Hi, I've got a new one for you. The small biology labs we sell to do absorbance, fluorescence and luminescence on three machines, and they want one bench-top microplate reader that does all three. I expect about 1,200 a year. It takes ANSI/SLAS 1 plates (127.76 x 85.48 mm footprint), 6 to 384 wells, up to 21 mm tall and 250 g full. The whole plate has to come outside the housing so that a hand or a robot gripper can load it from above. Every well must then come back to the same spot within 0.3 mm.

Users pick any wavelength from the computer. Absorbance is 250 to 900 nm, up to 3 OD, in a band of 8 nm or less. Fluorescence is 300 to 650 nm, in a band of 20 nm or less, from above or below the well. Luminescence is from above. They also grow cells in it, so hold the plate at up to 40 °C in rooms from 18 °C, without fogging the lids. Room light mustn't spoil a reading, and opening the plate's way in mustn't expose anyone to the lamp or blind the detector. Keep it within 450 wide, 520 deep and 370 high, and under 20 kg. It runs over USB from an external 24 V supply of 150 W at most, and gets wiped with mild detergent or 70% ethanol. We'll sell a filter module and reagent injectors later, so leave closed-off places for them, and let users reach the front of the space above the plate by hand, without tools.

We assemble, align and test in house. Around us we have the usual instrument suppliers: machine shops, foundries, moulders, sheet-metal and wire people, extruders, 3D printing, rubber and foam converters, platers, board houses, optics firms and the catalogues.

The designer's answer:

**What the brief comes down to**

A 384-well plate has its outer wells 67.5 x 103.5 mm apart. Every well must reach a top-read position and an absorbance position, in the dark and in warm air. The worst mechanical case is the full plate (2.5 N) hanging outside the front. The worst optical case is 3 OD, where one part in 1,000 of the light is left.

**1. The plate moves and the optics stand still**

Absorbance needs a lens above the well and a detector below it. If the optics moved, both would have to travel in step, with their fibres. I move the plate on two crossed axes. The absorbance position lies 24 mm from the top head in both directions, so reading needs 91.5 mm across and 127.5 mm lengthwise. The axes have 100 and 327 mm; the rest of the long axis carries the plate out.

The plate goes in lengthwise. Crosswise, the light-tight opening, now 116 mm wide, would grow by 42 mm.

**2. Monochromators above the chamber, not beside it**

The chamber with its flanges is 376 mm wide and 432 mm deep. The monochromator housing is 149.5 mm wide and, with its motors, 134 mm deep. Beside the chamber it makes at least 510 mm against 450; behind it, 566 mm against 520. So a 6 mm aluminium deck closes the chamber and carries the optics, and the height comes to 328 mm.

**3. Any wavelength, and 3 OD**

Filters alone would need about 18 pieces per side to cover 300 to 650 nm in 20 nm bands, and would still not give any wavelength. I use gratings of 1,200 lines/mm. With the fixed arms 13.6° apart, the wavelength is 2 x 833 x cos 6.8° x sin θ = 1,655 sin θ nm, so 250 to 900 nm takes 8.7° to 32.9°. The encoder's 80,000 counts give 0.13 nm each.

A single stage that strays one part in 1,000 would equal the signal at 3 OD. Each monochromator therefore has two stages, parted by a sheet with a slit and a foam-sealed rim. Both gratings sit on one shaft, so one motor turns them and they can't drift apart. The second is tuned to the first before its cement cures; it can't be readjusted later.

Dispersion is at most 833 / 102.5 = 8.1 nm per mm. The 0.8 mm slit and fibre line give 6.5 nm for absorbance, and 2 mm openings give 16 nm for fluorescence. A sliding plate at each port carries one or two long-pass filters against second-order light. On the lamp's side its mask uncovers one of three fibre branches, 2 mm apart, so the same slide chooses top read, absorbance or bottom read; the detector's slide chooses between top and bottom. A splitter and photodiode measure each flash.

**4. The same well in the same place**

Plates vary, so the nest is 86.2 x 128.4 mm and leaves 0.72 and 0.64 mm of play. That alone breaks the 0.3 mm limit. A sprung acetal lever pushes the plate's rear corner along the diagonal into the opposite corner, with an estimated 2.3 N. In the last 6 mm of the way out its tail meets the chamber's front wall and draws the nose back 4 mm, so the plate drops in freely.

Toothed belts move 40 mm per turn, and a 0.9° motor gives 0.1 mm per full step. The carrier is milled aluminium on one ball runner at the side, which leaves the plate open from below.

**5. Dark and warm**

The chamber is a folded 3 mm aluminium tray, black anodised, with sponge in its corners and a foam frame round the window. The carrier's own nose pushes the plate door down, and a torsion spring shuts it. A motorised flap would add a drive for a motion the carrier already makes. A magnet in the door works a reed switch, which cuts the supply of lamp and photomultiplier when the door is open.

Heated plates lie under and over the plate. It sweeps 177 x 255 mm while reading, and the roof plate is 204 x 280 mm. From 18 to 40 °C, at an assumed 5 W/m²K, the chamber loses 0.41 m² x 5 x 22 = 45 W; the foils give 72 W. The roof can run warmer than the floor, against fogging.

**6. Plate heights**

The top head moves 16 mm on a short ball guide, driven by a self-locking screw. Its lens tube ends 15.5 to 31.5 mm above the plate's seat. The absorbance tube is fixed at 24 mm, which passes a 21 mm plate with 3 mm to spare. The controller must raise the head before a tall plate moves.

**7. Housing and later modules**

Two PC-ABS shells with 4 mm walls meet above the plate door. A hinged door over the top front corner swings 125°, past centre, and stays open. The deck's filter slot has a screwed blanking strip, and the injector place a round cover.

**How the pieces are made**

- Shells, doors, port cover, keepers and clamp lever: injection moulding, with draft and cored bosses.
- Tray, walls, brackets, slides and heater plates: laser cutting and bending, with holes kept off the bends.
- Deck and stage: laser-cut plate, then reamed and tapped.
- Carrier, heads, mounts and port blocks: milled 6061, with round inside corners.
- Monochromator housing: gravity die cast A356, then milled. From solid, about 80% would become chips.
- Lens tubes and grating holders: turned. Focus column and lock post: sawn stock.
- Window seal, partition seals and insulation: die-cut foam. Springs: formed wire.
- Bought: gratings, mirrors, lenses, lamp, photomultiplier, fibres, motors, guides, belts, foil heaters, switches and fan.

**Order of assembly**

1. Fit switches and sockets, with their leads, and the plate door to the lower shell.
2. Build the chamber aside: cross guides, heated floor, lower optics, stage, carrier, belts and wiring. Lower it in and screw it down through the feet.
3. Fit the heated roof, absorbance mount and focus unit to the deck. The focus motor's plate goes on last, because it covers the column's screws. Screw the deck down.
4. Align the monochromators on the bench, then bolt them to the deck.
5. Add side walls, fan, controller board and the rest of the fibres and wiring.
6. Fit the port cover to the upper shell, hinge the access door in it, close the housing and calibrate.

**Check against the brief**

- Plate footprint and 21 mm height: met with the top head raised; the tightest fixed place is 24 mm.
- Plate outside the housing: met, by 5.8 mm with the plate at the back of its play. The nest's posts leave 74 mm of each long side open for a gripper.
- Wells within 0.3 mm: to be tested.
- Wavelength ranges: met by the grating's angles; light level at both ends to be tested.
- Bands: 6.5 and 16 nm worked; to be tested.
- 3 OD: to be tested.
- Top and bottom fluorescence: both paths provided; sensitivity to be tested.
- Luminescence: to be tested. It passes the emission monochromator, which admits only one band at a time; this is the weakest mode. The buyer must still name the faintest sample; if it can't be read, the head needs a fibre that reaches the photomultiplier past the gratings, which the model lacks.
- 40 °C from an 18 °C room, and clear lids: to be tested.
- Room light: to be tested. With the access door open, it can enter by the 0.6 mm gap round the top head's tube and by the filter slides' open channels; the switch named under reach by hand must cover this too.
- Lamp and detector with the plate door open: to be tested. The interlock cuts both supplies, but how far the door opens before the reed switch lets go isn't known.
- Size: met with the carrier in and the doors shut, 394.5 x 472 x 328 mm over the side screws' heads, against 450 x 520 x 370 mm.
- Mass: met, 16.2 kg against 20 kg.
- Supply: met, 130 W at 24 V against 150 W. Foils take 72 W, motors 26 W, and lamp, photomultiplier and fan 13 W; 19 W are left for the electronics. USB: socket and lead are drawn; the board's circuit and the software that picks the wavelength have yet to be made.
- Wiping: to be tested; ethanol on stressed PC-ABS at the screws is the risk.
- Places for later modules: met in the housing and deck, missed in the heated roof. The heated roof and its foam run on under the deck's slots, and must be changed when a module is fitted, which means lifting the deck with its aligned optics. Before release, roof plate, foil and foam need openings under those slots, closed from above; lids may fog sooner there. The blanking strip must then lose its 5.5 mm hole, which only the foam now shuts against light.
- Reach by hand: met, by an opening 119 mm wide under a door without a latch, but the top head and the filter slides move within that reach, and their screws can pinch a finger. Before release, the access door needs a switch that cuts lamp and photomultiplier and stops these three motors and the plate's two, lest a tall plate run into a halted head; opening it will then break off a reading. The model still lacks this switch and the openings in roof plate, foil and foam, and its blanking strip still has the 5.5 mm hole.
- A hand leaning on the ejected carrier isn't covered: one runner carries it, 130 mm behind the plate's middle and 88 mm to the side. To be tested. The full 250 g plate is met: 2.5 N x 0.157 m = 0.39 N·m, under 1 N·m with the carrier's own weight, and such a runner takes about 36 N·m.
- 1,200 a year: moulds and a casting die suit this number; their cost isn't worked out and needs quotes.

design.py (build123d, millimetres) builds the pieces and their assembly, and ends with product, the parts list, where each made piece names the folder of its shop programs. Its other words: bodies: what moves as one, the first standing still; joins: how the copies of a body hold; joints: a tree, each at 0 in the pose drawn; stops: copies that meet at the end of a range; couples: gears, screws, belts and cables; followers: pushed along until they touch; springs: their two ends; cables: drawn only; order: each copy with the way it comes from, and how far; show: about six seconds of the product at work; bends: pressed aside as the other moves; yearly: how many are made in a year; spec: the ratings, loads, sizes and flows of such a product. Part 1 of 4:

FILE: design.py
"""Multimode microplate reader, monochromator build."""
from functools import cache
from math import cos, radians, sin, tan

from build123d import *


UP, DOWN, LEFT, RIGHT, FRONT, BACK = (0, 0, 1), (0, 0, -1), (-1, 0, 0), (1, 0, 0), (0, -1, 0), (0, 1, 0)
CUT, COMMON = Mode.SUBTRACT, Mode.INTERSECT
PITCH = {3: 0.5, 4: 0.7, 5: 0.8, 6: 1, 12: 1}
CLEAR = {3: 3.4, 4: 4.5, 6: 6.6}
DOWEL_D, DOWEL_L, DOWEL_TIGHT, DOWEL_FREE, DOWEL_SLOT = 3, 10, 2.975, 3.04, 4

# Housing
WIDTH, DEPTH, HEIGHT, WALL = 391, 472, 328, 4
SEAM, SKIRT, PLINTH_Z = 134, 32, 11
BEVEL_X, BEVEL_Y, BOW, CROWN_R, NOSE_R, SKIRT_R = 12, 20, 4, 3000, 28, 4
DRAFT, UPPER_DRAFT, LOWER_DRAFT = 1, 1.5, (2.5, 3.5)
LIP, SEAM_GAP = 3, 0.6
COVE, CORNER_R = WALL / 2, 3  # radii where the shells' walls meet
PLINTH_X, PLINTH_Y = 169, 213
FEET, FOOT_H, FOOT_RECESS, FOOT_BOSS_D = [(x, y) for x in (-132.5, 132.5) for y in (-197, 197)], 6, 3.8, 30
PANEL_Y, PANEL_T, PANEL_Z = PLINTH_Y - 0.8, 3, 23.7
EJECT_X, EJECT_W, POWER_X, POWER_W, SWITCH_H = -120.5, 27, -96.4, 21, 15
JACK_X, USB_X, USB_W, FUSE_X = -92, -114, 15, -72
PORT, PORT_D, PORT_SEAT, PORT_SCREWS = (-80, -157), 48, 319.5, [(-13.5, 0), (13.5, 0)]
PORT_BORE = 16
FAN, FAN_HOLES = (152, 215), [(x, z) for x in (-20, 20) for z in (-20, 20)]

# Inside the two bought switches; z counts from the panel's face, and along the plunger from the rocker's pivot
SWITCH_RECESS, SWITCH_PLAY, EJECT_DEPTH, POWER_DEPTH, SWITCH_FLOOR = 4, 0.1, 8, 15, 1.5
BUTTON_TRAVEL, BARB_W, BARB_H, BARB_Z, BUTTON_STEM = 1.5, 4, 0.5, -1.2, 2
EJECT_WIRE, EJECT_COIL_D, EJECT_COILS, EJECT_FREE, EJECT_SEATS = 0.5, 8, 4, 9.5, (-4.5, 1.5)
DOME_D, DOME_T, DOME_RISE, DOME_STROKE = 6, 0.05, 0.15, 0.2
ROCKER_SWING, TRUNNION_D, TRUNNION_SPAN, STEM_W, STEM_L, PLUNGER_D, PLUNGER_REACH, PLUNGER_TRAVEL = 20, 1.8, 11.6, 4.6, 9, 3, 10, 1
ROCKER_WIRE, ROCKER_COILS, ROCKER_FREE, ROCKER_SEATS = 0.4, 10, 9, (-6, 1)
TAB_W, TAB_T, TAB_END, BLADE_SLOPE, BLADE_R, BLADE_TIP = 4.8, 0.8, -21, 25, 0.6, -2  # quick-connect tabs 4.8 x 0.8

# Access door
LID_X, LID_W, LID_BOTTOM, LID_R, LID_T, LID_GAP = 38, 147, 172.5, 12, 3.5, 1.2
LEDGE, COLLAR, COLLAR_R, RECESS_T, SILL_SLOPE = 5.3, 24, 16, 3, 33
RECESS_COVE, SHUT_OFF = RECESS_T / 2, 3.5  # the collar's lip and the pin slots lean so far, since cavity and core shut along them
KNUCKLE_R, KNUCKLE_T, KNUCKLE_X, PIN_D, PIN_X, LID_OPEN = 6, 3.4, (22.4, 39.4, 56.4, 73.4), 4, (0, 90), 125
HINGE_Y = -82
HINGE_Z = HEIGHT - HINGE_Y**2 / (2 * CROWN_R) - KNUCKLE_R - 0.1
KEEPER_X, KEEPER_SCREW, KEEPER_DROP = LID_W / 2 + 14, 12, 7
BUMPERS = [(LID_X + side * (LID_W / 2 - 3.5), -190) for side in (-1, 1)]  # on the flat of the ledge

# Carrier door
DOOR_X, DOOR_W, DOOR_TOP, DOOR_ARCH, DOOR_T, DOOR_GAP, DOOR_BOTTOM = 28, 136, 120, 4, 3, 1.2, 36
RECESS_Y, PIVOT_Y, PIVOT_Z, DOOR_OPEN = -218, -224.5, 41.5, 98
WINDOW_W, WINDOW_Z = 116, (72, 111)
RIB_X, BAFFLE_Z, BLOCK_X, BLOCK_W, BLOCK_SCREWS = 49, 66, 56.8, 12.4, (8, 16)
LOBE_R, LOBE_AT, LOBE_RAMP = 6, (8.5, 61), 33  # from the hinge pin
DOOR_MAGNET, MAGNET_D, MAGNET_T, DOOR_SWITCH = (DOOR_X, RECESS_Y - 1, 108), 8, 4, (DOOR_X + 10, 116)
SEAL_SIZE, SEAL_W, SEAL_T = (134, 55), 7, 6
COIL_X, COIL_R, WIRE, COILS, COIL_PITCH, TAIL, LEG, HOOK = -31.6, 2.5, 0.8, 15.75, 0.9, 10, 16, 5

# Chassis and deck
FLOOR, TRAY_T, TRAY_R, TRAY_X, TRAY_Y, FLANGE_X = 44, 3, 4, 167, (-210.4, 222), 188
DECK, DECK_T = 134, 6
DECK_SCREWS = [(x, y) for x in (-180, 180) for y in (-150, 0, 150)]
DECK_DOWELS = [(-180, -75), (180, 75)]  # one in a hole of the left flange, one in a slot of the right
DUCT_Y, DUCT, HARNESS, FIBRE_WAY, BUSH_D = 187, (16, 30), (150, 95), (-149, -32), 9
STRIP, STRIP_SIZE, STRIP_SCREWS = (-33, -90), (160, 48), [(x, y) for x in (-74, 74) for y in (-13, 13)]
BLANK, BLANK_SIZE, BLANK_SCREWS = (-22, -180), (76, 40), [(-30, -6), (30, -6)]
SPARE_HOLES, DECK_POCKET = [(66, -48), (99, -48), (30, -137)], (112, -110)
BLANK_T, SIDE_T, SIDE_X, SIDE_FOOT, SIDE_TOP, SIDE_END = 1.5, 2, 120, 21, 288, 150
RIGHT_SCREWS, LEFT_SCREWS = [(SIDE_X + 14, y) for y in (-130, 0, 135)], [(-SIDE_X - 14, y) for y in (-45, 135)]
FAN_Y, SHELL_SCREW_Z, SHELL_HOLE, SHELL_BRACKET_T = 205, 152, 5.5, 2
CLIP_EYE, TRIM_Y, LEAD_CLIP_EYE, LEAD_CLIP_SCREW, STAGE_CLIP_X, FLOOR_CLIP_X = 6.5, (35, 185), 3.5, 8, 59, 45

# Incubator: a heated floor and roof of two zones each, which stand on nylon spacers over foam
HEATED_X, HEATED_Y, HEATER_R, HEATER_T, FOIL_T, FOAM_T, SPACER_D, SPACER_L = (-124, 80), (-188, 92), 3, 1.5, 0.5, 6, 6, 8
FLOOR_NOTCHES = [(-16, -147, -113), (-102, -71, -17), (-62, 4, 46)]  # for the front guide, the lower optics and the belt
FLOOR_SCREWS = [(-113, -177), (69, -168), (69, -92), (69, -6.5), (69, 69), (-113, 81)]
ROOF_SCREWS = [(-113, -177), (69, -177), (-100, -90), (36, -90), (69, 81), (-113, 81)]
ROOF_FOAM_X, AIR_PROBE = (-140, 138), (40, -162)

# Controller board, on the right wall
BOARD_SIZE, BOARD_Y, BOARD_Z, BOARD_T, STANDOFF = (230, 120), -56, 145, 1.6, 10
BOARD_HOLES = [(8, 82), (28, 8), (115, 8), (222, 8), (222, 112), (115, 112), (8, 112)]
SOCKETS = {  # along the lower, rear and upper edges, and in the field
    **{name: (u, 8) for name, u in {"x motor": 50, "y motor": 74, "x home": 91, "y home": 103, "heater 1": 132, "heater 2": 150, "heater 3": 168, "heater 4": 186}.items()},
    **{name: (222, v) for name, v in {"supply": 22, "rocker": 46, "usb": 64, "eject": 78, "fan": 94}.items()},
    **{name: (u, 112) for name, u in {"focus": 26, "filters": 50, "emission": 74, "excitation": 98, "z home": 128, "lamp": 144, "pmt": 164,
                                      "reference": 184, "absorbance": 200}.items()},
    "emission filters": (92, 62), "ribbon": (118, 94), "excitation encoder": (134, 86), "emission encoder": (112, 78), "door": (152, 92), "air probe": (112, 30)}

# Axes; on stage and carrier, x counts from the plate's middle
GUIDES = {12: (8, 13, 27, 45.4, 20, 20, 25), 9: (6.5, 10, 20, 28.9, 10, 15, 20)}  # MGN12H, MGN9C: rail, height, width, length, hole pitches
RAIL_FLOOR, RUNNER_THREAD = {12: 3.5, 9: 3}, {12: 3.5, 9: 3}
SINK_D, STAGE_SINK, CARRIER_SINK, STOP_HOLE = 6.5, 1, 3, 3.975
STAGE_Z, STAGE_T = FLOOR + GUIDES[12][1], 6
CARRIER_Z, PARK_Y = STAGE_Z + STAGE_T + GUIDES[12][1], -120
CROSS, FEED = (-99, 1), (-186, 141)
RAIL_X, RUNNER_Y, X_RAILS_Y, X_RAIL_L, Y_RAIL_L = 88, 130, (-130, 120), 155, 378
X_RAIL_AT, Y_RAIL_AT = DOOR_X + RAIL_X + sum(CROSS) / 2, PARK_Y + RUNNER_Y + sum(FEED) / 2
X_RAIL_SCREWS, Y_RAIL_SCREWS = (-62.5, -12.5, 62.5), (-175, -100, -25, 75, 175)
PULLEY_R, BELT_T, BELT_W, BELT_LEAD, IDLER_H = 5.35, 1.4, 6, 40, 6  # GT2, 20 teeth; belts lie on the root circle, without teeth
BELT_RUN = PULLEY_R + BELT_T / 2
X_MOTOR, X_IDLER, X_BELT_Y = -40, 153, 25
Y_SPAN, Y_BELT_X, Y_MOTOR_X, BRACKET_T = 196, 116, 100, 3
CLAMP_T, CLAMP_REACH, CLAMP_HOLES = 3, 10, [(-10, 0), (10, 0)]
X_CLAMP, Y_CLAMP = (58, X_BELT_Y + BELT_RUN), (Y_BELT_X - CLAMP_REACH, 138)
FLAG_T, FLAG_OFFSET, FLAG_DROP, X_FLAG_Y, SENSOR_HOLES = 1.5, 10.5, 8.5, -60, [(0, -9.5), (0, 9.5)]
SENSOR_HOLES_X = [(y, x) for x, y in SENSOR_HOLES]
Y_SENSOR = (Y_CLAMP[0] + FLAG_OFFSET, 150)
MOTOR_FOOT, IDLER_FOOT = [(-29, -12), (-29, 12)], [(-13, -5), (-13, 5)]  # the motor's screws stand clear of its back
NEMA, NEMA_W, NEMA_THREAD = [(x, y) for x in (-15.5, 15.5) for y in (-15.5, 15.5)], 42, 4.5  # NEMA 17

# Carrier; the nest takes an ANSI/SLAS 1 plate of 127.76 x 85.48, lengthwise
PLATE, NEST, NEST_LEDGE, POST_H, LEAD_IN = (85.48, 127.76), (86.2, 128.4), 3.6, 5, 1
CARRIER_T, CARRIER_X, CARRIER_NOSE, ARM_X, ARM_Y = 10, 54, -74, 113, (108, 154)
PLATE_R, POST_R, END_POST, SIDE_POST = 3.18, 2, (24, 18), (46, 18)
LEVER_AT, LEVER_T, LEVER_HUB, LEVER_PIN, LEVER_SWING, LEVER_NOSE, TAIL_X, TAIL_R = (18, 86), 3, (7, 9.8), (4, 10), (-3, 7), 8, 47, 3
LEVER_COIL_R, LEVER_WIRE, LEVER_COILS, LEVER_PITCH, LEVER_LEG, LEVER_HOOK = 4.5, 1, 4.25, 1.1, 15, 3
LOCK_HOLE, LOCK_FEED, LOCK_POST_D, LOCK_GAP, LOCK_STORE = (-42, -68), -9, 12, 0.5, (92, -175)
Y_AXLE_Z = CARRIER_Z + CARRIER_T + CLAMP_T + BELT_RUN - STAGE_Z - STAGE_T

# Read heads; places count from the top head's axis
HEAD_AT, ABSORBANCE, HEAD_Z, FOCUS = (-35, -32), (24, -24), 146, (-7, 9)
COLUMN_X, COLUMN_FACE, COLUMN_H, COLUMN_FOOT, COLUMN_T = (-73, -19), 23, 59, 5, 8
COLUMN_SCREWS, CAP_SCREWS = [(-65, -14), (-25, -14)], [(-63, 27), (-29, 27)]
COLUMN_DOWELS, BASE_DOWELS = [(-68, 10), (-24, 10)], [(-7, -27), (27, 13)]
Z_RAIL_X, Z_RAIL_Z, Z_RAIL_L, Z_RUNNER_Z, Z_SENSOR = -36, 33, 48, 31, (-60, 24)
LEAD_SCREW, CAP_T, ACTUATOR_HOLES = (-51, -3), 6, [(-17.5, 0), (17.5, 0)]
BASE_T, BASE_SCREWS, BASE_TIER, CLIP_AT, STAY_AT, STAY_SEAT, STAY_L = 4, [(27, 6), (27, 20)], 20, (11, 35), (28.5, -19.5), 8, 45
SNOUT_D, SNOUT_L, SNOUT_BORE, SNOUT_THREAD, BOSS_L, COLLAR_PLAY = 16, 24, 8, (12, 6), 13.5, 0.6
LENS_D, LENS_R, LENS_SEAT, APERTURE_D, FERRULE_D, FERRULE_L, DIODE_D = 10, 6.9, 4, 3, 6, 10, 9
LOWER_H, LOWER_FOOT, LOWER_ARM, LOWER_BEAM, LOWER_SEAT, ROD_D, FERRULE_FLAT = 28, 5, 64, 14, 2.2, 8, 0.5
LOWER_SCREWS, LOWER_DOWELS = [(-54, -24), (20, 3)], [(-44, -24), (28, 6)]

# Monochromators; places count from the lower grating shaft, at the front face
MONO_AT, LEVELS, MONO_X, MONO_Z, MONO_D, MONO_WALL = (78, 31, 187), (0, 80), (-115.5, 34), (-48, 117), 94, 5
ROOM_X, ROOM_Z, ROOM_R, MONO_LID_T = (-111, 28.5), (-43, 32), 10, 5
MIDDLE, BEAM, PARTITION_T, PORT_Z, SLIT, SLIT_T = 40, 19, 2, -28, (2, 6), 0.5
BEAMS = (MIDDLE - BEAM, MIDDLE + BEAM)
FOLD_X, COVER_SIZE, COVER_SCREWS, LABEL = -83.5, (40, 22), [(-14.5, 0), (14.5, 0)], (-5.5, 20, 42, 23)
FOOT_X, FOOT_SCREWS, FOOT_SCREW_Z, FOOT_BOLT, FOOT_T = -8, (-25, 25), -30, -31, (6, 4)
REAR_FOOT_X, NARROW_SLIT, RIM_SEAL, RIM_SEAL_T, RING_D, RING_GAP = -60, 0.8, (-0.1, 3.9), 3, 34, 0.5
POSTS = [(FOOT_X + x, FOOT_SCREW_Z) for x in FOOT_SCREWS] + [(-55, 20)]
LID_SCREWS = [(x, z) for x in (-110.5, 28.5) for z in (-42.5, 34.5, 111.5)]
REFERENCE_X, REFERENCE_SCREWS, REFERENCE_LEAD = -68, (45, 55), (-42, 12)
SPLITTER, SPLITTER_AT, REFERENCE_DIODE = 20, (9, BEAMS[0] - MONO_WALL, 3), (9, 2.5, 13.8)
HOLDER_D, HOLDER_Y, HOLDER_BORE, GRATING, GRATING_T, MIRROR, MIRROR_T = 24, (8, 92), (5.05, 18.5), 20, 6, 15, 2
GRATING_R = 106.3  # with the lines' graded spacing, it keeps the blur under 0.35 from 230 to 999 nm
WEDGE_H, WEDGE_SCREW = 29, (-17.5, 4.5)
PORT_T, PORT_Y, PORT_SPAN, PORT_FIXING, DEVICE_SCREW = 14, (-5, 85), (-43, -1), [(10, -38), (70, -38), (47, -8)], 20
FERRULE_OUT, SLIT_FERRULE_L, BRANCH_PITCH, BRANCH_W, DEVICE_Z = 15.7, 12.3, 2, 1.4, PORT_Z - 4.5
SLIDE_T, SLIDE_H, SLIDE_PLAY, SLIDE_ARM, FILTER_PITCH, FILTER_D = 2, 13, 0.15, 12, 12, 8
SIDES, WINDOWS, MASK, SLIDE_END, SLIDE_SENSOR = (-1, 1), (2, 3), (2, 5), 7, (-126, 16)  # emission, then excitation
FILTER_AXIS, FILTER_PLATE_T, FILTER_SCREWS = (-138, 8), 6, [(-124, -12), (-124, -5)]
SENSOR_BOARD_SIZE, SENSOR_BOARD_Z, SENSOR_BOARD_HOLES = (71, 14), -9, [(4, 7), (67, 7)]
SENSOR_SOCKETS = {"emission": (15, 5), "ribbon": (27, 5), "excitation": (39, 5)}
PORT_FACE = MONO_X[0] - SLIT_T
OUTWARD = Vector(MONO_X[0], 0, PORT_Z).normalized()  # the beam, from a grating through its slit


def slope(degrees):
    return tan(radians(degrees))


def crown(y):
    """Height of the arched top."""
    return HEIGHT - y * y / (2 * CROWN_R)


def at(point, way=UP):
    return Location(Plane(point, z_dir=way))


def frame(point, x, z):
    return Location(Plane(point, x_dir=x, z_dir=z))


def on(z, points, origin=(0, 0)):
    """A pattern on a level face."""
    return [(origin[0] + x, origin[1] + y, z) for x, y in points]


def facing(y, points, origin=(0, 0)):
    """A pattern (x, z) on a face that looks along y."""
    return [(origin[0] + x, y, origin[1] + z) for x, z in points]


def beside(x, points, origin=(0, 0)):
    """A pattern (y, z) on a face that looks along x."""
    return [(x, origin[0] + y, origin[1] + z) for y, z in points]


def runner_holes(size):
    along, across = GUIDES[size][4:6]
    return [(x * along / 2, y * across / 2) for x in (-1, 1) for y in (-1, 1)]


# Features, added to the part that is being built
def pad(x, y, z, r=0, mode=Mode.ADD, taper=0):
    """A rectangle between bounds with corners of radius r, extruded from z[0] to z[1]."""
    with BuildSketch(Plane.XY.offset(z[0])) as outline:
        with Locations((sum(x) / 2, sum(y) / 2)):
            RectangleRounded(x[1] - x[0], y[1] - y[0], r) if r else Rectangle(x[1] - x[0], y[1] - y[0])
    extrude(outline.sketch, z[1] - z[0], taper=taper, mode=mode)


def span(width, middle=0):
    return middle - width / 2, middle + width / 2


def boss(points, way, d, height, taper=0, mode=Mode.ADD):
    with Locations(*[at(p, way) for p in points]):
        stand = (Align.CENTER, Align.CENTER, Align.MIN)
        Cone(d / 2, d / 2 - height * slope(taper), height, align=stand, mode=mode) if taper else Cylinder(d / 2, height, align=stand, mode=mode)


def drill(points, way, d, depth, taper=0):
    """Holes into a face that looks toward way."""
    boss(points, -Vector(way), d, depth, taper, CUT)


def tap(points, way, d, depth):
    """Blind threads, with the core hole running on below them."""
    drill(points, way, d, depth)
    drill(points, way, d - PITCH[d], depth + 3 * PITCH[d])


def dowel_seats(points, depth, slotted):
    """Seats for two dowels in a level face: the second is a slot that points at the first, and takes up the scatter of their distance."""
    drill(points, UP, DOWEL_FREE, depth)
    if slotted:
        with BuildSketch(Plane(points[1], x_dir=Vector(points[1]) - Vector(points[0]), z_dir=UP)) as slot:
            SlotOverall(DOWEL_SLOT, DOWEL_FREE)
        extrude(slot.sketch, -depth, mode=CUT)


def folded(t, r, *points):
    """Section of a sheet of thickness t and inner radius r, whose middle follows the points."""
    with BuildSketch() as section:
        with BuildLine():
            FilletPolyline(*points, radius=r + t / 2)
        trace(line_width=t)
    return section.sketch


# Housing
def hull_section(x, inset, bow, upper, lean=UPPER_DRAFT):
    lean, side = (lean, UPPER_DRAFT) if upper else (LOWER_DRAFT[0], -LOWER_DRAFT[1])
    tilt = radians(side) * ((x > 0) - (x < 0))
    half, rise = DEPTH / 2 - BOW + bow - inset[0], (HEIGHT - SEAM - inset[1] if upper else SKIRT - SEAM + inset[1])
    start, end = (-10 if upper else 10), half - abs(rise) * slope(lean)
    edge = rise - end**2 / (2 * CROWN_R) * upper
    left, right = (-(half - abs(edge) * slope(lean)), edge), (half - abs(edge) * slope(lean), edge)
    with BuildSketch(Plane((x, 0, SEAM), x_dir=BACK, z_dir=(cos(tilt), 0, sin(tilt)))) as section:
        with BuildLine():
            Polyline(left, (-half - 10 * slope(lean), start), (half + 10 * slope(lean), start), right)
            ThreePointArc(right, (0, rise), left) if upper else Line(right, left)
        make_face()
        if (radius := (NOSE_R if upper else SKIRT_R) - inset[1]) > 0:
            fillet(section.vertices().group_by(Axis.Y)[-1 if upper else 0], radius)
    return section.sketch.face()


@cache
def hull(t, upper=True, lean=UPPER_DRAFT):
    """The upper or lower housing's outer body, or what lies t inside it: bowed ends, an arched top and bevelled sides."""
    x_in, x_out, bevel = WIDTH / 2 - BEVEL_X - 0.57 * t, WIDTH / 2 - t, BEVEL_Y + 0.28 * t
    with BuildPart() as body:
        loft([hull_section(x, (t, t), bow, upper, lean) for x, bow in ((-x_in, 0), (0, BOW), (x_in, 0))])
        for side in (-1, 1) if t <= WALL else ():
            loft([hull_section(side * x_in, (t, t), 0, upper), hull_section(side * x_out, (bevel, bevel if upper else t), 0, upper)], ruled=True)
    return body.part


def coved(body, tool, r):
    """The body less the tool, rounded where their faces meet."""
    rest = body - tool
    return rest.fillet(r, new_edges(body, tool, combined=rest))


@cache
def well(inset, rear, sill=None):
    """The access door's outline, inset, as a drafted prism that ends at y = rear; sill gives it a sloping floor."""
    half, bottom = LID_W / 2 - inset, LID_BOTTOM + (inset if sill is None else sill)
    with BuildPart() as prism:
        with BuildSketch(Plane.XZ) as outline:
            side = [(half + (z - LID_BOTTOM) * slope(DRAFT), z) for z in (bottom, HEIGHT + 20)]
            Polygon(*[(LID_X + x, z) for x, z in side], *[(LID_X - x, z) for x, z in side[::-1]], align=None)
            if sill is None:
                fillet(outline.vertices().group_by(Axis.Y)[0], LID_R - inset)
        extrude(amount=DEPTH / 2 + 10)
        split(bisect_by=Plane((0, rear, HEIGHT), z_dir=(0, -1, slope(DRAFT))))
        if sill is not None:
            split(bisect_by=Plane((0, -DEPTH / 2 + 7, LID_BOTTOM + sill), z_dir=(0, -slope(SILL_SLOPE), 1)))
            fillet(prism.edges().filter_by(lambda e: e.center().Y > -DEPTH / 2 and e.center().Z < HEIGHT), COLLAR_R - inset)
    return prism.part


def trough(grow, top):
    """Room for the access door's knuckles; its sloping back is the door's stop."""
    r, lean = KNUCKLE_R + 0.4 + grow, radians(LID_OPEN - 90)
    low = -r - 0.4
    with BuildPart() as prism:
        with BuildSketch(Plane.YZ) as outline:
            with Locations((HINGE_Y, HINGE_Z)):
                Polygon((-r - 1, top), (-r - 0.4, low), *[((r + z * sin(lean)) / cos(lean), z) for z in (low, top)], align=None)
            fillet(outline.vertices().group_by(Axis.Y)[0], RECESS_COVE + grow)
        extrude(amount=WIDTH / 2, both=True)
        add(well(-grow, HINGE_Y + 30), mode=COMMON)
    return prism.part


@cache
def access_opening():
    """Recess, hinge trough, collar and opening, all open to the top."""
    collar, lip = (well(inset, HINGE_Y - 10 - inset, 2) for inset in (11, 14))
    return [coved(well(0, HINGE_Y), hull(LEDGE), RECESS_COVE), trough(0, 12), coved(collar, hull(COLLAR - RECESS_T, lean=SHUT_OFF), RECESS_COVE), lip]


def pin_slots():
    with BuildPart() as slots:
        for side in (-1, 1):
            pad(span(8, LID_X + side * (LID_W / 2 + 5)), span(PIN_D + 2, HINGE_Y), (HINGE_Z - 14, HINGE_Z + PIN_D / 2 + 0.05), taper=SHUT_OFF)
    return slots.part


def rear_vents():
    with BuildPart() as vents:
        with BuildSketch(Plane.XZ.offset(-DEPTH / 2 + 12)):
            with Locations(FAN), GridLocations(0, 8, 1, 6):
                RectangleRounded(44, 3.6, 1.5)
        extrude(amount=-16, taper=-DRAFT)
    return vents.part


SHELL_SCREWS = [at((side * (WIDTH / 2 - (SHELL_SCREW_Z - SEAM) * slope(UPPER_DRAFT)), y, SHELL_SCREW_Z), (side, 0, slope(UPPER_DRAFT))) for side in (-1, 1) for y in (-150, 150)]
KEEPERS = [Pos(LID_X + side * KEEPER_X, HINGE_Y, HINGE_Z) * Rot(Z=90 - 90 * side) for side in (-1, 1)]


def tubing_port():
    with BuildPart() as port:
        boss(on(PORT_SEAT, [PORT]), UP, PORT_D + 2, 10, -3)
        boss(on(PORT_SEAT, PORT_SCREWS, PORT), DOWN, 4, 7)
    return port.part


@cache
def make_upper_shell(drilled=True):
    bevels = hull(WALL).edges().filter_by(lambda e: e.bounding_box().size.X < BEVEL_X / 2 and e.center().Z > SEAM)
    gutter, collar = trough(RECESS_T, 12), well(11 - RECESS_T, HINGE_Y - 21 + RECESS_T, -1.5)
    with BuildPart() as shell:
        add(hull(0))
        split(bisect_by=Plane.XY.offset(SEAM + SEAM_GAP))
        add(coved(hull(WALL).fillet(COVE, bevels), well(-RECESS_T, HINGE_Y) + gutter, COVE), mode=CUT)
        add(coved(hull(LEDGE + RECESS_T), collar, RECESS_COVE) - gutter, mode=CUT)
        add(hull(COLLAR, lean=SHUT_OFF), mode=CUT)
        boss(on(PORT_SEAT + 2, [PORT]), DOWN, PORT_D + 9, 5.5, 3)
        boss(on(PORT_SEAT - 3, PORT_SCREWS, PORT), DOWN, 9, 6, DRAFT)
        screws = [(place * Pos(0, y, -KEEPER_DROP)).position for place in KEEPERS for y in (-KEEPER_SCREW, KEEPER_SCREW)]
        boss(screws, UP, 7, KEEPER_DROP + 3, -DRAFT)
        drill(screws, DOWN, 2.3, KEEPER_DROP + 2)
        for opening in (*access_opening(), pin_slots(), tubing_port(), rear_vents()):
            add(opening, mode=CUT)
        add(split(hull(WALL / 2), Plane.XY.offset(SEAM + LIP), Keep.BOTTOM, Mode.PRIVATE), mode=CUT)
        if drilled:
            drill(on(PORT_SEAT, [PORT]), UP, PORT_BORE, WALL)
            with Locations(*SHELL_SCREWS):
                Cylinder(SHELL_HOLE / 2, 3 * WALL, mode=CUT)
    return shell.part


def plinth(t):
    """The recessed base with its foot bosses and the sprue's boss, or what lies t inside it."""
    with BuildPart() as base:
        with BuildSketch(Plane.XY.offset(PLINTH_Z + t)) as outline:
            x, y = PLINTH_X - t, PLINTH_Y - t
            side = [(x - BEVEL_X + t / 2, -y), (x, BEVEL_Y - y), (x, y - BEVEL_Y), (x - BEVEL_X + t / 2, y)]
            Polygon(*side, *[(-u, -v) for u, v in side], align=None)
            fillet(outline.vertices(), CORNER_R)
        extrude(amount=SKIRT - PLINTH_Z + 3, taper=-DRAFT)
        if t == WALL:
            fillet(base.edges().group_by(Axis.Z)[0], COVE)
        boss(on(PLINTH_Z + t + 1, FEET + [(0, 0)]), DOWN, FOOT_BOSS_D - 2 * t, PLINTH_Z + 1 - FOOT_H, 10)
    return base.part


def door_well(inset, y=RECESS_Y, bottom=SKIRT - 4):
    """The carrier door's arched outline, inset, widening toward the front."""
    with BuildPart() as prism:
        for depth in (0, 40):
            half, top = DOOR_W / 2 - inset + (depth - 15) * slope(DRAFT), DOOR_TOP - inset + (depth - 15) * slope(DRAFT)
            with BuildSketch(Plane.XZ.offset(depth - y)) as outline:
                with BuildLine():
                    left, right = (DOOR_X - half + 1, top - DOOR_ARCH), (DOOR_X + half - 1, top - DOOR_ARCH)
                    low = bottom - depth * slope(DRAFT)
                    Polyline(left, (DOOR_X - half, low), (DOOR_X + half, low), right)
                    ThreePointArc(right, (DOOR_X, top), left)
                make_face()
                fillet(outline.vertices().group_by(Axis.Y)[-1], max(5 - inset, 1))
        loft(ruled=True)
    return prism.part


def wall_cuts(y, way, windows, rounds=()):
    """Drafted openings (x, z, width, height) and round holes (x, z, d) through a wall whose outside, at y, looks toward way."""
    with BuildPart() as cuts:
        for x, z, w, h in windows:
            with BuildSketch(Plane((x, y, z), x_dir=RIGHT, z_dir=way)):
                Rectangle(w, h)
            extrude(amount=-WALL - 2, taper=DRAFT / 2)
        for x, z, d in rounds:
            boss([(x, y, z)], -Vector(way), d, WALL + 2)
    return cuts.part


@cache
def panel_cuts(way):
    """The plinth's flat pocket with the openings for switches (front) or sockets and fuse (back)."""
    y = way[1] * PANEL_Y
    with BuildPart() as cuts:
        middle, width = (-110, 58) if way == FRONT else (-94, 68)
        with BuildSketch(Plane((middle, y, PANEL_Z), x_dir=RIGHT, z_dir=way)):
            Rectangle(width, SWITCH_H + 0.8)
        extrude(amount=30, taper=-DRAFT / 2)
        units = ((EJECT_X, EJECT_W), (POWER_X, POWER_W)) if way == FRONT else ((USB_X, USB_W), (FUSE_X, USB_W))
        add(wall_cuts(y, way, [(x, PANEL_Z, w - 1.8, SWITCH_H - 2) for x, w in units], [(JACK_X, PANEL_Z, 8.2)] * (way == BACK)))
    return cuts.part


HINGE_SCREWS = [(DOOR_X + x, PIVOT_Z + z) for x in (-BLOCK_X, BLOCK_X) for z in BLOCK_SCREWS]
BACKING = Plane((0, RECESS_Y + WALL + 0.6, SKIRT), z_dir=(0, 1, slope(DRAFT)))


@cache
def door_cuts():
    """The carrier door's recess, with the window and the holes for hinge screws and spring leg."""
    holes = [(x, z, CLEAR[3]) for x, z in HINGE_SCREWS] + [(DOOR_X + COIL_X, PIVOT_Z + COIL_R, 1.2)]
    return door_well(0) + wall_cuts(RECESS_Y, FRONT, [(DOOR_X, sum(WINDOW_Z) / 2, WINDOW_W, WINDOW_Z[1] - WINDOW_Z[0])], holes)


def floor_cuts():
    """Air inlets, and the bores of the four posts that carry the chassis."""
    with BuildPart() as cuts:
        with BuildSketch(Plane.XY.offset(PLINTH_Z - 1)):
            with Locations((0, 150)), GridLocations(12, 0, 16, 1):
                RectangleRounded(4.4, 50, 1.8)
        extrude(amount=WALL + 2, taper=2 * DRAFT)
        boss(on(FOOT_H - 1, FEET), UP, 5.3, FLOOR - TRAY_T - FOOT_H + 1, DRAFT / 2)
    return cuts.part


def lower_room():
    """What the lower shell encloses, with its corners rounded."""
    with BuildPart() as room:
        add(hull(WALL, False))
        split(bisect_by=Plane.XY.offset(SKIRT + WALL + 0.25))
        fillet(room.edges().filter_by_position(Axis.Z, SKIRT + 2 * WALL, SEAM), CORNER_R)
        fillet(room.faces().sort_by(Axis.Z)[0].edges(), COVE)
        add(plinth(WALL))
        fillet(room.edges(Select.NEW), COVE + WALL)
    return room.part


@cache
def make_lower_shell():
    with BuildPart() as shell:
        add(hull(0, False))
        add(plinth(0))
        fillet(shell.edges(Select.NEW), COVE)
        add(lower_room(), mode=CUT)
        add(split(door_well(-WALL, RECESS_Y + 8, SKIRT) & hull(1, False), BACKING, Keep.BOTTOM, Mode.PRIVATE))
        fillet(shell.edges(Select.NEW).filter_by_position(Axis.Z, PIVOT_Z, SEAM), COVE)
        boss(on(FLOOR - TRAY_T, FEET), DOWN, 10.5, FLOOR - TRAY_T - FOOT_H - 2, -DRAFT)
        for opening in (door_cuts(), panel_cuts(FRONT), panel_cuts(BACK), floor_cuts()):
            add(opening, mode=CUT)
        split(bisect_by=Plane.XY.offset(SEAM + LIP), keep=Keep.BOTTOM)
        rim = Solid.make_box(2 * WIDTH, 2 * DEPTH, 2 * LIP, Plane((-WIDTH, -DEPTH, SEAM)))
        add(rim - hull(WALL / 2 + 0.25), mode=CUT)
    return shell.part


@cache
def make_access_door(drilled=True):
    axis = Plane((LID_X, HINGE_Y, HINGE_Z), x_dir=BACK, z_dir=RIGHT)
    with BuildPart() as ribs:
        for x in (LID_X + side * x for side in (-1, 1) for x in KNUCKLE_X):
            pad(span(KNUCKLE_T, x), span(30, HINGE_Y), span(2 * KNUCKLE_R + 1, HINGE_Z), taper=-DRAFT)
        with BuildSketch(axis):
            Circle(KNUCKLE_R)
            Polygon((0, 0), (0, 3), (-KNUCKLE_R - 1.3, 3), (-KNUCKLE_R * cos(radians(20)), -KNUCKLE_R * sin(radians(20))), align=None)
        extrude(amount=LID_W, both=True, mode=COMMON)
    with BuildPart() as door:
        add(hull(0) - hull(LID_T))
        split(bisect_by=Plane.XZ.offset(-HINGE_Y))
        with BuildSketch(axis):
            Circle(KNUCKLE_R)
            Circle(KNUCKLE_R + 0.1 - LID_T, mode=CUT)
            Rectangle(10, 10, align=Align.MIN, mode=COMMON)
        extrude(amount=LID_W, both=True)
        add(ribs.part)
        add(well(LID_GAP, HINGE_Y + 20), mode=COMMON)
        if drilled:
            drill([(LID_X + LID_W, HINGE_Y, HINGE_Z)], RIGHT, PIN_D + 0.1, 2 * LID_W)
    return door.part


@cache
def make_door_pin():
    """Runs through four ribs of the door; the two lie end to end, shut in between the keepers."""
    with BuildPart() as pin:
        boss([(PIN_X[0], 0, 0)], RIGHT, PIN_D, PIN_X[1] - PIN_X[0])
    return pin.part


@cache
def make_keeper():
    """Holds a hinge pin up against the shell; the origin lies on the pin."""
    with BuildPart() as keeper:
        pad((-6, 6), span(2 * KEEPER_SCREW + 10), (-KEEPER_DROP - 3, -KEEPER_DROP), 2, taper=DRAFT)
        pad((-5.9, 5.9), span(9.4), (-KEEPER_DROP, 1.6), 1, taper=DRAFT)
        pad((-9, 3.6), span(PIN_D + 0.1), (-PIN_D / 2 - 0.05, 2), 1.5, CUT, -DRAFT)
        pad(span(7.4), span(5), (-KEEPER_DROP - 3, -4.5), 1, CUT, DRAFT)
        drill(on(-KEEPER_DROP, [(0, -KEEPER_SCREW), (0, KEEPER_SCREW)]), UP, 3.2, 3)
    return keeper.part


def door_lobe(x):
    """A ramp and a round crest on the door's rib. The crests ride under the carrier's side bars and keep the door's rim 2.5 below it."""
    (y, z), face, lean = LOBE_AT, RECESS_Y - PIVOT_Y, radians(17)
    with BuildPart() as lobe:
        with BuildSketch(Plane.YZ):
            with Locations((PIVOT_Y, PIVOT_Z)):
                Polygon((face, LOBE_RAMP), (y + LOBE_R * cos(lean), z - LOBE_R * sin(lean)), (y, z + LOBE_R), (face, z + LOBE_R + 0.2), align=None)
                with Locations(LOBE_AT):
                    Circle(LOBE_R)
        extrude(amount=WIDTH / 2, both=True)
        with BuildSketch(Plane((x, RECESS_Y, PIVOT_Z + z), x_dir=RIGHT, z_dir=BACK)):
            Rectangle(2, 2 * z)
        extrude(amount=2 * LOBE_R, taper=DRAFT / 2, mode=COMMON)
    return lobe.part


@cache
def make_carrier_door(drilled=True):
    """Its inside is painted matt black against light."""
    with BuildPart() as door:
        add(door_well(DOOR_GAP, bottom=DOOR_BOTTOM + 0.25) & hull(0, False))
        add(door_well(DOOR_GAP + 2.2, RECESS_Y + 1, SKIRT - 4).mirror(Plane.XZ.offset(-RECESS_Y + 14)) & hull(DOOR_T, False), mode=CUT)
        slides = [(x, DOOR_BOTTOM + 0.5, 2, DOOR_TOP - DOOR_BOTTOM - 5.2) for x in (-RIB_X, RIB_X)]
        for x, z, width, height in [*slides, (0, BAFFLE_Z, DOOR_W - 5, 2)]:  # two ribs for the carrier's nose, and one against light
            with BuildSketch(Plane.XZ.offset(-RECESS_Y), mode=Mode.PRIVATE) as rib:
                with Locations((DOOR_X + x, z)):
                    Rectangle(width, height, align=(Align.CENTER, Align.MIN))
            add(extrude(rib.sketch, 18, taper=-DRAFT / 2, mode=Mode.PRIVATE) & hull(1, False))
        add([door_lobe(DOOR_X + x) for x in (-RIB_X, RIB_X)])
        boss([DOOR_MAGNET], FRONT, MAGNET_D + 3, 14, -DRAFT / 2)  # seat of the interlock's magnet
        drill([DOOR_MAGNET], BACK, MAGNET_D + 0.1, MAGNET_T)
        drill([DOOR_MAGNET], BACK, MAGNET_D - 0.8, 12.5, DRAFT / 2)
        with BuildSketch(Plane.YZ):
            with Locations((PIVOT_Y, PIVOT_Z)):
                Polygon((1, -8), (8, -8), (8, 20), (6.5, 20), (5.6, 0), align=None)
        extrude(amount=WIDTH / 2, both=True, mode=CUT)
        if drilled:
            drill([(DOOR_X + DOOR_W / 2, PIVOT_Y, PIVOT_Z)], RIGHT, 3.1, DOOR_W)
            drill([(DOOR_X - DOOR_W / 2, PIVOT_Y + COIL_R, PIVOT_Z + LEG)], LEFT, 1.2, DOOR_W / 2)
    return door.part


@cache
def make_hinge_block():
    back = RECESS_Y - PIVOT_Y
    with BuildPart() as block:
        with BuildSketch(Plane.YZ) as outline:
            Polygon((-3.1, -3.1), (back, -3.1), (back, 20), (0, 20), (0, 8), (-3.1, 3), align=None)
            fillet(outline.vertices().sort_by_distance((-3, -3, 0))[0], 3)
            fillet(outline.vertices().sort_by_distance((0, 8, 0))[0], 4)
            Circle(3.1 / 2, mode=CUT)
        extrude(amount=BLOCK_W / 2, both=True)
        drill(facing(back, [(0, z) for z in BLOCK_SCREWS]), BACK, 3, 8)
    return block.part


@cache
def make_hinge_pin():
    with BuildPart() as pin:
        Cylinder(1.5, DOOR_W - 2, rotation=(0, 90, 0))
    return pin.part


@cache
def make_door_spring():
    """Torsion spring about x, wound further than it sits: a straight leg through the shell, a hooked leg in the door's rib."""
    end, bend = -COILS * COIL_PITCH, 2 * WIRE
    with BuildPart() as spring:
        with BuildSketch(Plane((0, 0, COIL_R), z_dir=BACK)):
            Circle(WIRE / 2)
        extrude(amount=TAIL)
        with BuildSketch(Plane.YZ.offset(WIRE / 2)):
            Circle(COIL_R + WIRE / 2)
            Circle(COIL_R - WIRE / 2, mode=CUT)
        extrude(amount=end - WIRE)
        with BuildLine() as leg:
            FilletPolyline((end, COIL_R, 0), (end, COIL_R, LEG), (end - HOOK, COIL_R, LEG), radius=bend)
        with BuildSketch(Plane((end, COIL_R, 0))):
            Circle(WIRE / 2)
        sweep(path=leg.line)
    return spring.part


@cache
def make_port_cover():
    height, skin = 5.2, 2
    with BuildPart() as cover:
        boss([(0, 0, 0)], UP, PORT_D, height, 2 * DRAFT)
        fillet(cover.edges().sort_by(Axis.Z)[-1], 1.8)
        drill([(0, 0, 0)], DOWN, PORT_D - 2 * skin, height - skin, 2 * DRAFT)
        boss(on(0, PORT_SCREWS), UP, 11.5, height - 1, -2 * DRAFT)
        drill(on(height, PORT_SCREWS), UP, 8.4, height - 1.8, 2 * DRAFT)
        drill(on(0, PORT_SCREWS), DOWN, CLEAR[3], height)
    return cover.part


# Chassis and deck
LOCK_POST = (DOOR_X + LOCK_HOLE[0], PARK_Y + LOCK_FEED + LOCK_HOLE[1])
BEND_ZONE = TRAY_R + TRAY_T
X_SENSOR = (DOOR_X + RAIL_X, X_FLAG_Y + FLAG_OFFSET)
X_STOPS = [(DOOR_X + RAIL_X + end + side * (GUIDES[12][3] / 2 + 2.1), X_RAILS_Y[1] + 10) for end, side in zip(CROSS, (-1, 1))]
X_RAIL_FIXING = [(X_RAIL_AT + x, y) for y in X_RAILS_Y for x in X_RAIL_SCREWS]


def deck_outline():
    with BuildSketch() as outline:
        with Locations((0, sum(TRAY_Y) / 2)):
            Rectangle(2 * FLANGE_X, TRAY_Y[1] - TRAY_Y[0])
        chamfer(outline.vertices(), 16)
        with Locations((-FLANGE_X, DUCT_Y), (FLANGE_X, DUCT_Y)):  # air and cable ducts, outside the chamber
            RectangleRounded(2 * DUCT[0], DUCT[1], 4, mode=CUT)
    return outline.sketch


@cache
def make_chassis(slotted=True):
    """The dark chamber: all four walls rise to the deck, and the end walls lap the side walls over the corner seals."""
    x, low, top = TRAY_X - TRAY_T / 2, FLOOR - TRAY_T / 2, DECK - DECK_T
    zone, (front, rear) = BEND_ZONE, TRAY_Y
    with BuildPart() as tray:
        with BuildSketch(Plane.XZ.offset(-front - zone)):
            side = [(FLANGE_X, top - TRAY_T / 2), (x, top - TRAY_T / 2), (x, low)]
            add(folded(TRAY_T, TRAY_R, *[(-u, v) for u, v in side], *side[::-1]))
        extrude(amount=front - rear + 2 * zone)
        extrude(deck_outline(), DECK, mode=COMMON)
        with BuildSketch(Plane.YZ):
            ends = front + TRAY_T / 2, rear - TRAY_T / 2
            add(folded(TRAY_T, TRAY_R, (ends[0], top), (ends[0], low), (ends[1], low), (ends[1], top)))
        extrude(amount=TRAY_X - zone, both=True)
        for y in ends:
            pad(span(2 * (TRAY_X + TRAY_R)), span(TRAY_T, y), (FLOOR + zone, top))
        pad(span(WINDOW_W + 2, DOOR_X), (front, front + TRAY_T), WINDOW_Z, mode=CUT)
        with BuildSketch(Plane.XY.offset(FLOOR)):  # slots, by which the motor tightens its belt
            with Locations((X_MOTOR, X_BELT_Y)):
                SlotOverall(26, 23)
                with Locations(*NEMA):
                    SlotOverall(6, CLEAR[3])
            with Locations(HEAD_AT), Locations(ABSORBANCE):
                Circle(5)
        extrude(amount=-TRAY_T, mode=CUT)
        singles = [(X_IDLER, X_BELT_Y), (FLOOR_CLIP_X, Y_SPAN + LEAD_CLIP_SCREW)]
        drill(on(FLOOR, X_RAIL_FIXING + FLOOR_SCREWS + singles) + on(FLOOR, SENSOR_HOLES, X_SENSOR) + on(FLOOR, LOWER_SCREWS, HEAD_AT), UP, 3, TRAY_T)
        drill(on(FLOOR, LOWER_DOWELS, HEAD_AT), UP, DOWEL_FREE, TRAY_T)
        dowel_seats(on(top, DECK_DOWELS), TRAY_T, slotted)
        drill(on(FLOOR, [LOCK_POST]), UP, CLEAR[4], TRAY_T)
        drill(on(FLOOR, X_STOPS), UP, 4.2, TRAY_T)
        drill(on(FLOOR, FEET) + on(top, DECK_SCREWS), UP, 5.4, TRAY_T)
    return tray.part


@cache
def make_corner_seal():
    """A sponge strip of 6, drawn as it sits: squeezed to 4 between a side wall's edge and an end wall, from under the floor to the deck."""
    with BuildPart() as seal:
        pad(span(BEND_ZONE + TRAY_R), span(TRAY_R), (FLOOR - TRAY_T, DECK - DECK_T))
    return seal.part


@cache
def make_lock_post():
    """For carrying, the shipping bolt is put through the carrier's nose into this post, by way of the carrier door; it locks both axes."""
    height = CARRIER_Z - LOCK_GAP - FLOOR
    with BuildPart() as post:
        boss([(0, 0, 0)], UP, LOCK_POST_D, height)
        tap([(0, 0, 0)], DOWN, 4, 11)
        tap([(0, 0, height)], UP, 4, 8)
    return post.part


@cache
def make_light_seal():
    """Foam frame round the chassis window, drawn free; the shell squeezes it by a third."""
    with BuildPart() as seal:
        pad(*map(span, SEAL_SIZE), (0, SEAL_T), 3)
        pad(*(span(size - 2 * SEAL_W) for size in SEAL_SIZE), (0, SEAL_T), 2, CUT)
    return seal.part


MONO_BOLTS = [(MONO_AT[0] + x, MONO_AT[1] + y) for x, y in ((FOOT_X, FOOT_BOLT), (REAR_FOOT_X, MONO_D + MONO_LID_T - FOOT_BOLT))]


@cache
def make_deck():
    with BuildPart() as deck:
        with BuildSketch():
            add(deck_outline())
            with Locations(STRIP):  # the filter module's slot
                SlotOverall(120, 22, mode=CUT)
            with Locations(BLANK):
                SlotOverall(40, 16, mode=CUT)
        extrude(amount=-DECK_T)
        drill(on(0, [HEAD_AT]), UP, SNOUT_D + 2, DECK_T)
        drill(on(0, [ABSORBANCE], HEAD_AT), UP, SNOUT_D + 1, DECK_T)
        drill(on(0, [HARNESS]), UP, 16, DECK_T)
        drill(on(0, [DECK_POCKET]), UP, 10, DECK_T)
        drill(on(0, DECK_SCREWS), UP, CLEAR[4], DECK_T)
        drill(on(0, [FIBRE_WAY]), UP, BUSH_D + 0.1, DECK_T)
        drill(on(0, DECK_DOWELS) + on(0, COLUMN_DOWELS + BASE_DOWELS, HEAD_AT), UP, DOWEL_TIGHT, DECK_T)
        drill(on(0, MONO_BOLTS + [AIR_PROBE]), UP, 6, DECK_T)
        drill(on(0, SPARE_HOLES), UP, 5, DECK_T)
        drill(on(0, STRIP_SCREWS, STRIP) + on(0, COLUMN_SCREWS, HEAD_AT) + on(0, LEFT_SCREWS + RIGHT_SCREWS + [LOCK_STORE]), UP, 4, DECK_T)
        drill(on(0, BASE_SCREWS, HEAD_AT) + on(0, BLANK_SCREWS, BLANK) + on(0, ROOF_SCREWS), UP, 3, DECK_T)
    return deck.part


def blank(size, screws, d):
    with BuildPart() as plate:
        pad(span(size[0]), span(size[1]), (0, BLANK_T), 3)
        drill(on(BLANK_T, screws), UP, CLEAR[d], BLANK_T)
    return plate.part


@cache
def make_blanking_strip():
    with BuildPart() as strip:
        add(blank(STRIP_SIZE, STRIP_SCREWS, 4))
        drill([(46, 1, BLANK_T)], UP, 5.5, BLANK_T)
    return strip.part


@cache
def make_front_blank():
    return blank(BLANK_SIZE, BLANK_SCREWS, 3)


@cache
def make_window_cover():
    return blank(COVER_SIZE, COVER_SCREWS, 3)

@cache
def make_right_wall():
    """Carries the controller board and the fan; the origin lies on the deck."""
    with BuildPart() as wall:
        with BuildSketch(Plane.XZ):
            add(folded(SIDE_T, SIDE_T, (SIDE_X + SIDE_FOOT, SIDE_T / 2), (SIDE_X, SIDE_T / 2), (SIDE_X, SIDE_TOP - DECK)))
        extrude(amount=SIDE_END, both=True)
        with BuildSketch(Plane.XY.offset(10)):
            add(folded(SIDE_T, SIDE_T, (SIDE_X, SIDE_END), (SIDE_X, FAN_Y + SIDE_T / 2), (FAN[0] + 29, FAN_Y + SIDE_T / 2)))
        extrude(amount=SIDE_TOP - DECK - 10)
        drill(facing(FAN_Y, [(0, -DECK)], FAN), FRONT, 46, SIDE_T)
        drill(facing(FAN_Y, FAN_HOLES, (FAN[0], FAN[1] - DECK)), FRONT, 4.2, SIDE_T)
        drill(beside(SIDE_X - SIDE_T / 2, BOARD_HOLES, (BOARD_Y, BOARD_Z - DECK)), LEFT, 4.2, SIDE_T)
        drill(on(SIDE_T, RIGHT_SCREWS), UP, CLEAR[4], SIDE_T)
    return wall.part


@cache
def make_left_wall():
    with BuildPart() as wall:
        with BuildSketch(Plane.XZ.offset(-SIDE_END)):
            add(folded(SIDE_T, SIDE_T, (-SIDE_X - SIDE_FOOT, SIDE_T / 2), (-SIDE_X, SIDE_T / 2), (-SIDE_X, 120)))
        extrude(amount=SIDE_END + 62)
        drill(beside(-SIDE_X + SIDE_T / 2, [(-50, 40), (-52, 94)]), RIGHT, 6, SIDE_T)
        drill(on(SIDE_T, LEFT_SCREWS), UP, CLEAR[4], SIDE_T)
    return wall.part


SHELL_NUTS = [place * at((0, 0, -WALL - SHELL_BRACKET_T), DOWN) for place in SHELL_SCREWS]


@cache
def make_shell_bracket():
    """The origin is the deck screw; the upright leans with the shell."""
    t, height = SHELL_BRACKET_T, SHELL_SCREW_Z - DECK
    x = lambda z: WIDTH / 2 - WALL - t / 2 - DECK_SCREWS[-1][0] - z * slope(UPPER_DRAFT)
    with BuildPart() as bracket:
        with BuildSketch(Plane.XZ):
            add(folded(t, t, (-7, t / 2), (x(t / 2), t / 2), (x(height + 7), height + 7)))
        extrude(amount=8, both=True)
        drill([(0, 0, t)], UP, CLEAR[4], t)
        drill([(x(height) + t, 0, height - (WALL - t / 2) * slope(UPPER_DRAFT))], (1, 0, slope(UPPER_DRAFT)), 5.4, 2 * t)
    return bracket.part


def corners(x, y, notches=()):
    """A rectangle's corners, with notches (x of the root, y from, y to) in its right side."""
    side = [p for root, low, high in notches for p in ((x[1], low), (root, low), (root, high), (x[1], high))]
    return [(x[0], y[0]), (x[1], y[0]), *side, (x[1], y[1]), (x[0], y[1])]


def sized(d, points):
    return [(*point, d) for point in points]


FLOOR_OUTLINE, ROOF_OUTLINE = corners(HEATED_X, HEATED_Y, FLOOR_NOTCHES), corners(HEATED_X, HEATED_Y)
ROOF_WAYS = sized(SNOUT_D + 1.5, [HEAD_AT, (HEAD_AT[0] + ABSORBANCE[0], HEAD_AT[1] + ABSORBANCE[1])]) + sized(8, [AIR_PROBE])
FLOOR_FOAM = FLOOR_OUTLINE, sized(SPACER_D + 1, FLOOR_SCREWS)
ROOF_FOAM = corners(ROOF_FOAM_X, (TRAY_Y[0] + TRAY_T, TRAY_Y[1] - TRAY_T)), ROOF_WAYS + sized(SPACER_D + 1, ROOF_SCREWS + [LOCK_STORE])


def layer(t, outline, holes):
    """One sheet of the incubator, with holes (x, y, diameter)."""
    with BuildPart() as sheet:
        with BuildSketch() as shape:
            Polygon(*outline, align=None)
            fillet(shape.vertices(), HEATER_R)
            for x, y, d in holes:
                with Locations((x, y)):
                    Circle(d / 2, mode=CUT)
        extrude(amount=t)
    return sheet.part


@cache
def make_heater_plate():
    return layer(HEATER_T, FLOOR_OUTLINE, sized(CLEAR[3], FLOOR_SCREWS))


@cache
def make_roof_plate():
    return layer(HEATER_T, ROOF_OUTLINE, ROOF_WAYS + sized(CLEAR[3], ROOF_SCREWS))


@cache
def make_insulation():
    return layer(FOAM_T, *FLOOR_FOAM)


@cache
def make_roof_insulation():
    """Stuck under the deck from end wall to end wall; it also shuts the deck's spare holes against light."""
    return layer(FOAM_T, *ROOF_FOAM)


def bare_board(size, holes):
    with BuildPart() as board:
        pad((0, size[0]), (0, size[1]), (0, BOARD_T))
        drill(on(BOARD_T, holes), UP, 3.2, BOARD_T)
    return board.part


@cache
def make_board():
    return bare_board(BOARD_SIZE, BOARD_HOLES)


@cache
def make_sensor_board():
    """Upright on the two port blocks; it gathers the slides' home sensors into one ribbon."""
    return bare_board(SENSOR_BOARD_SIZE, SENSOR_BOARD_HOLES)


# Axes and carrier
Y_STOP = (RAIL_X + 11, PARK_Y + RUNNER_Y + FEED[0] - GUIDES[12][3] / 2 - 2)
Y_MOTOR_AT, Y_IDLER_AT = (Y_MOTOR_X, Y_SPAN), (Y_BELT_X + IDLER_H, -Y_SPAN)
X_RUNNER_FIXING = [(RAIL_X + x, rail + y) for rail in X_RAILS_Y for x, y in runner_holes(12)]
Y_RAIL_FIXING = [(RAIL_X, Y_RAIL_AT + y) for y in Y_RAIL_SCREWS]
Y_CLAMP_FIXING = [(Y_CLAMP[0], Y_CLAMP[1] + y) for y, _ in CLAMP_HOLES]


@cache
def make_stage():
    tab_y = X_CLAMP[1] + CLAMP_T
    with BuildPart() as stage:
        pad((RAIL_X - 16, RAIL_X + 20), (-Y_SPAN - 10, Y_SPAN + 21), (0, STAGE_T), 3)
        pad((RAIL_X, Y_IDLER_AT[0] + BRACKET_T), span(20, -Y_SPAN), (0, STAGE_T), 3)
        pad((STAGE_CLIP_X - 5, RAIL_X), (Y_SPAN - 18, Y_SPAN + 21), (0, STAGE_T), 3)
        pad((RAIL_X, Y_SENSOR[0] + 14), span(14, Y_SENSOR[1]), (0, STAGE_T), 3)
        pad((X_CLAMP[0] - 15, RAIL_X), (tab_y, tab_y + 14), (0, STAGE_T))
        drill(on(STAGE_T, X_RUNNER_FIXING), UP, CLEAR[3], STAGE_T)
        drill(on(STAGE_T, X_RUNNER_FIXING), UP, SINK_D, STAGE_SINK)
        feet = on(STAGE_T, MOTOR_FOOT, Y_MOTOR_AT) + on(STAGE_T, IDLER_FOOT, Y_IDLER_AT) + on(STAGE_T, CLAMP_HOLES, (RAIL_X, X_FLAG_Y))
        drill(on(STAGE_T, Y_RAIL_FIXING + [(STAGE_CLIP_X, Y_SPAN + LEAD_CLIP_SCREW)]) + feet + on(STAGE_T, SENSOR_HOLES_X, Y_SENSOR), UP, 3, STAGE_T)
        drill(on(STAGE_T, [Y_STOP]), UP, STOP_HOLE, STAGE_T)
        tap(facing(tab_y, CLAMP_HOLES, (X_CLAMP[0], STAGE_T / 2)), FRONT, 3, 7)
    return stage.part


@cache
def make_motor_bracket():
    with BuildPart() as bracket:
        with BuildSketch(Plane.XZ):
            add(folded(BRACKET_T, TRAY_R, (MOTOR_FOOT[0][0] - 6, BRACKET_T / 2), (BRACKET_T / 2, BRACKET_T / 2), (BRACKET_T / 2, Y_AXLE_Z + NEMA_W / 2)))
        extrude(amount=NEMA_W / 2, both=True)
        drill([(0, 0, Y_AXLE_Z)], LEFT, 22.5, BRACKET_T)
        drill(beside(0, NEMA, (0, Y_AXLE_Z)), LEFT, CLEAR[3], BRACKET_T)
        pad(span(14, RAIL_X - Y_MOTOR_X), (-NEMA_W, 4 - NEMA_W / 2), (0, BRACKET_T), 1, CUT)  # room for the rail's end
        with BuildSketch():  # slots, by which the motor tightens its belt
            with Locations(*MOTOR_FOOT):
                SlotOverall(6, CLEAR[3], rotation=90)
        extrude(amount=BRACKET_T, mode=CUT)
    return bracket.part


@cache
def make_idler_bracket():
    with BuildPart() as bracket:
        with BuildSketch(Plane.XZ):
            add(folded(BRACKET_T, TRAY_R, (-18, BRACKET_T / 2), (BRACKET_T / 2, BRACKET_T / 2), (BRACKET_T / 2, Y_AXLE_Z + 7)))
        extrude(amount=10, both=True)
        drill([(0, 0, Y_AXLE_Z)], LEFT, 3, BRACKET_T)
        drill(on(BRACKET_T, IDLER_FOOT), UP, CLEAR[3], BRACKET_T)
    return bracket.part
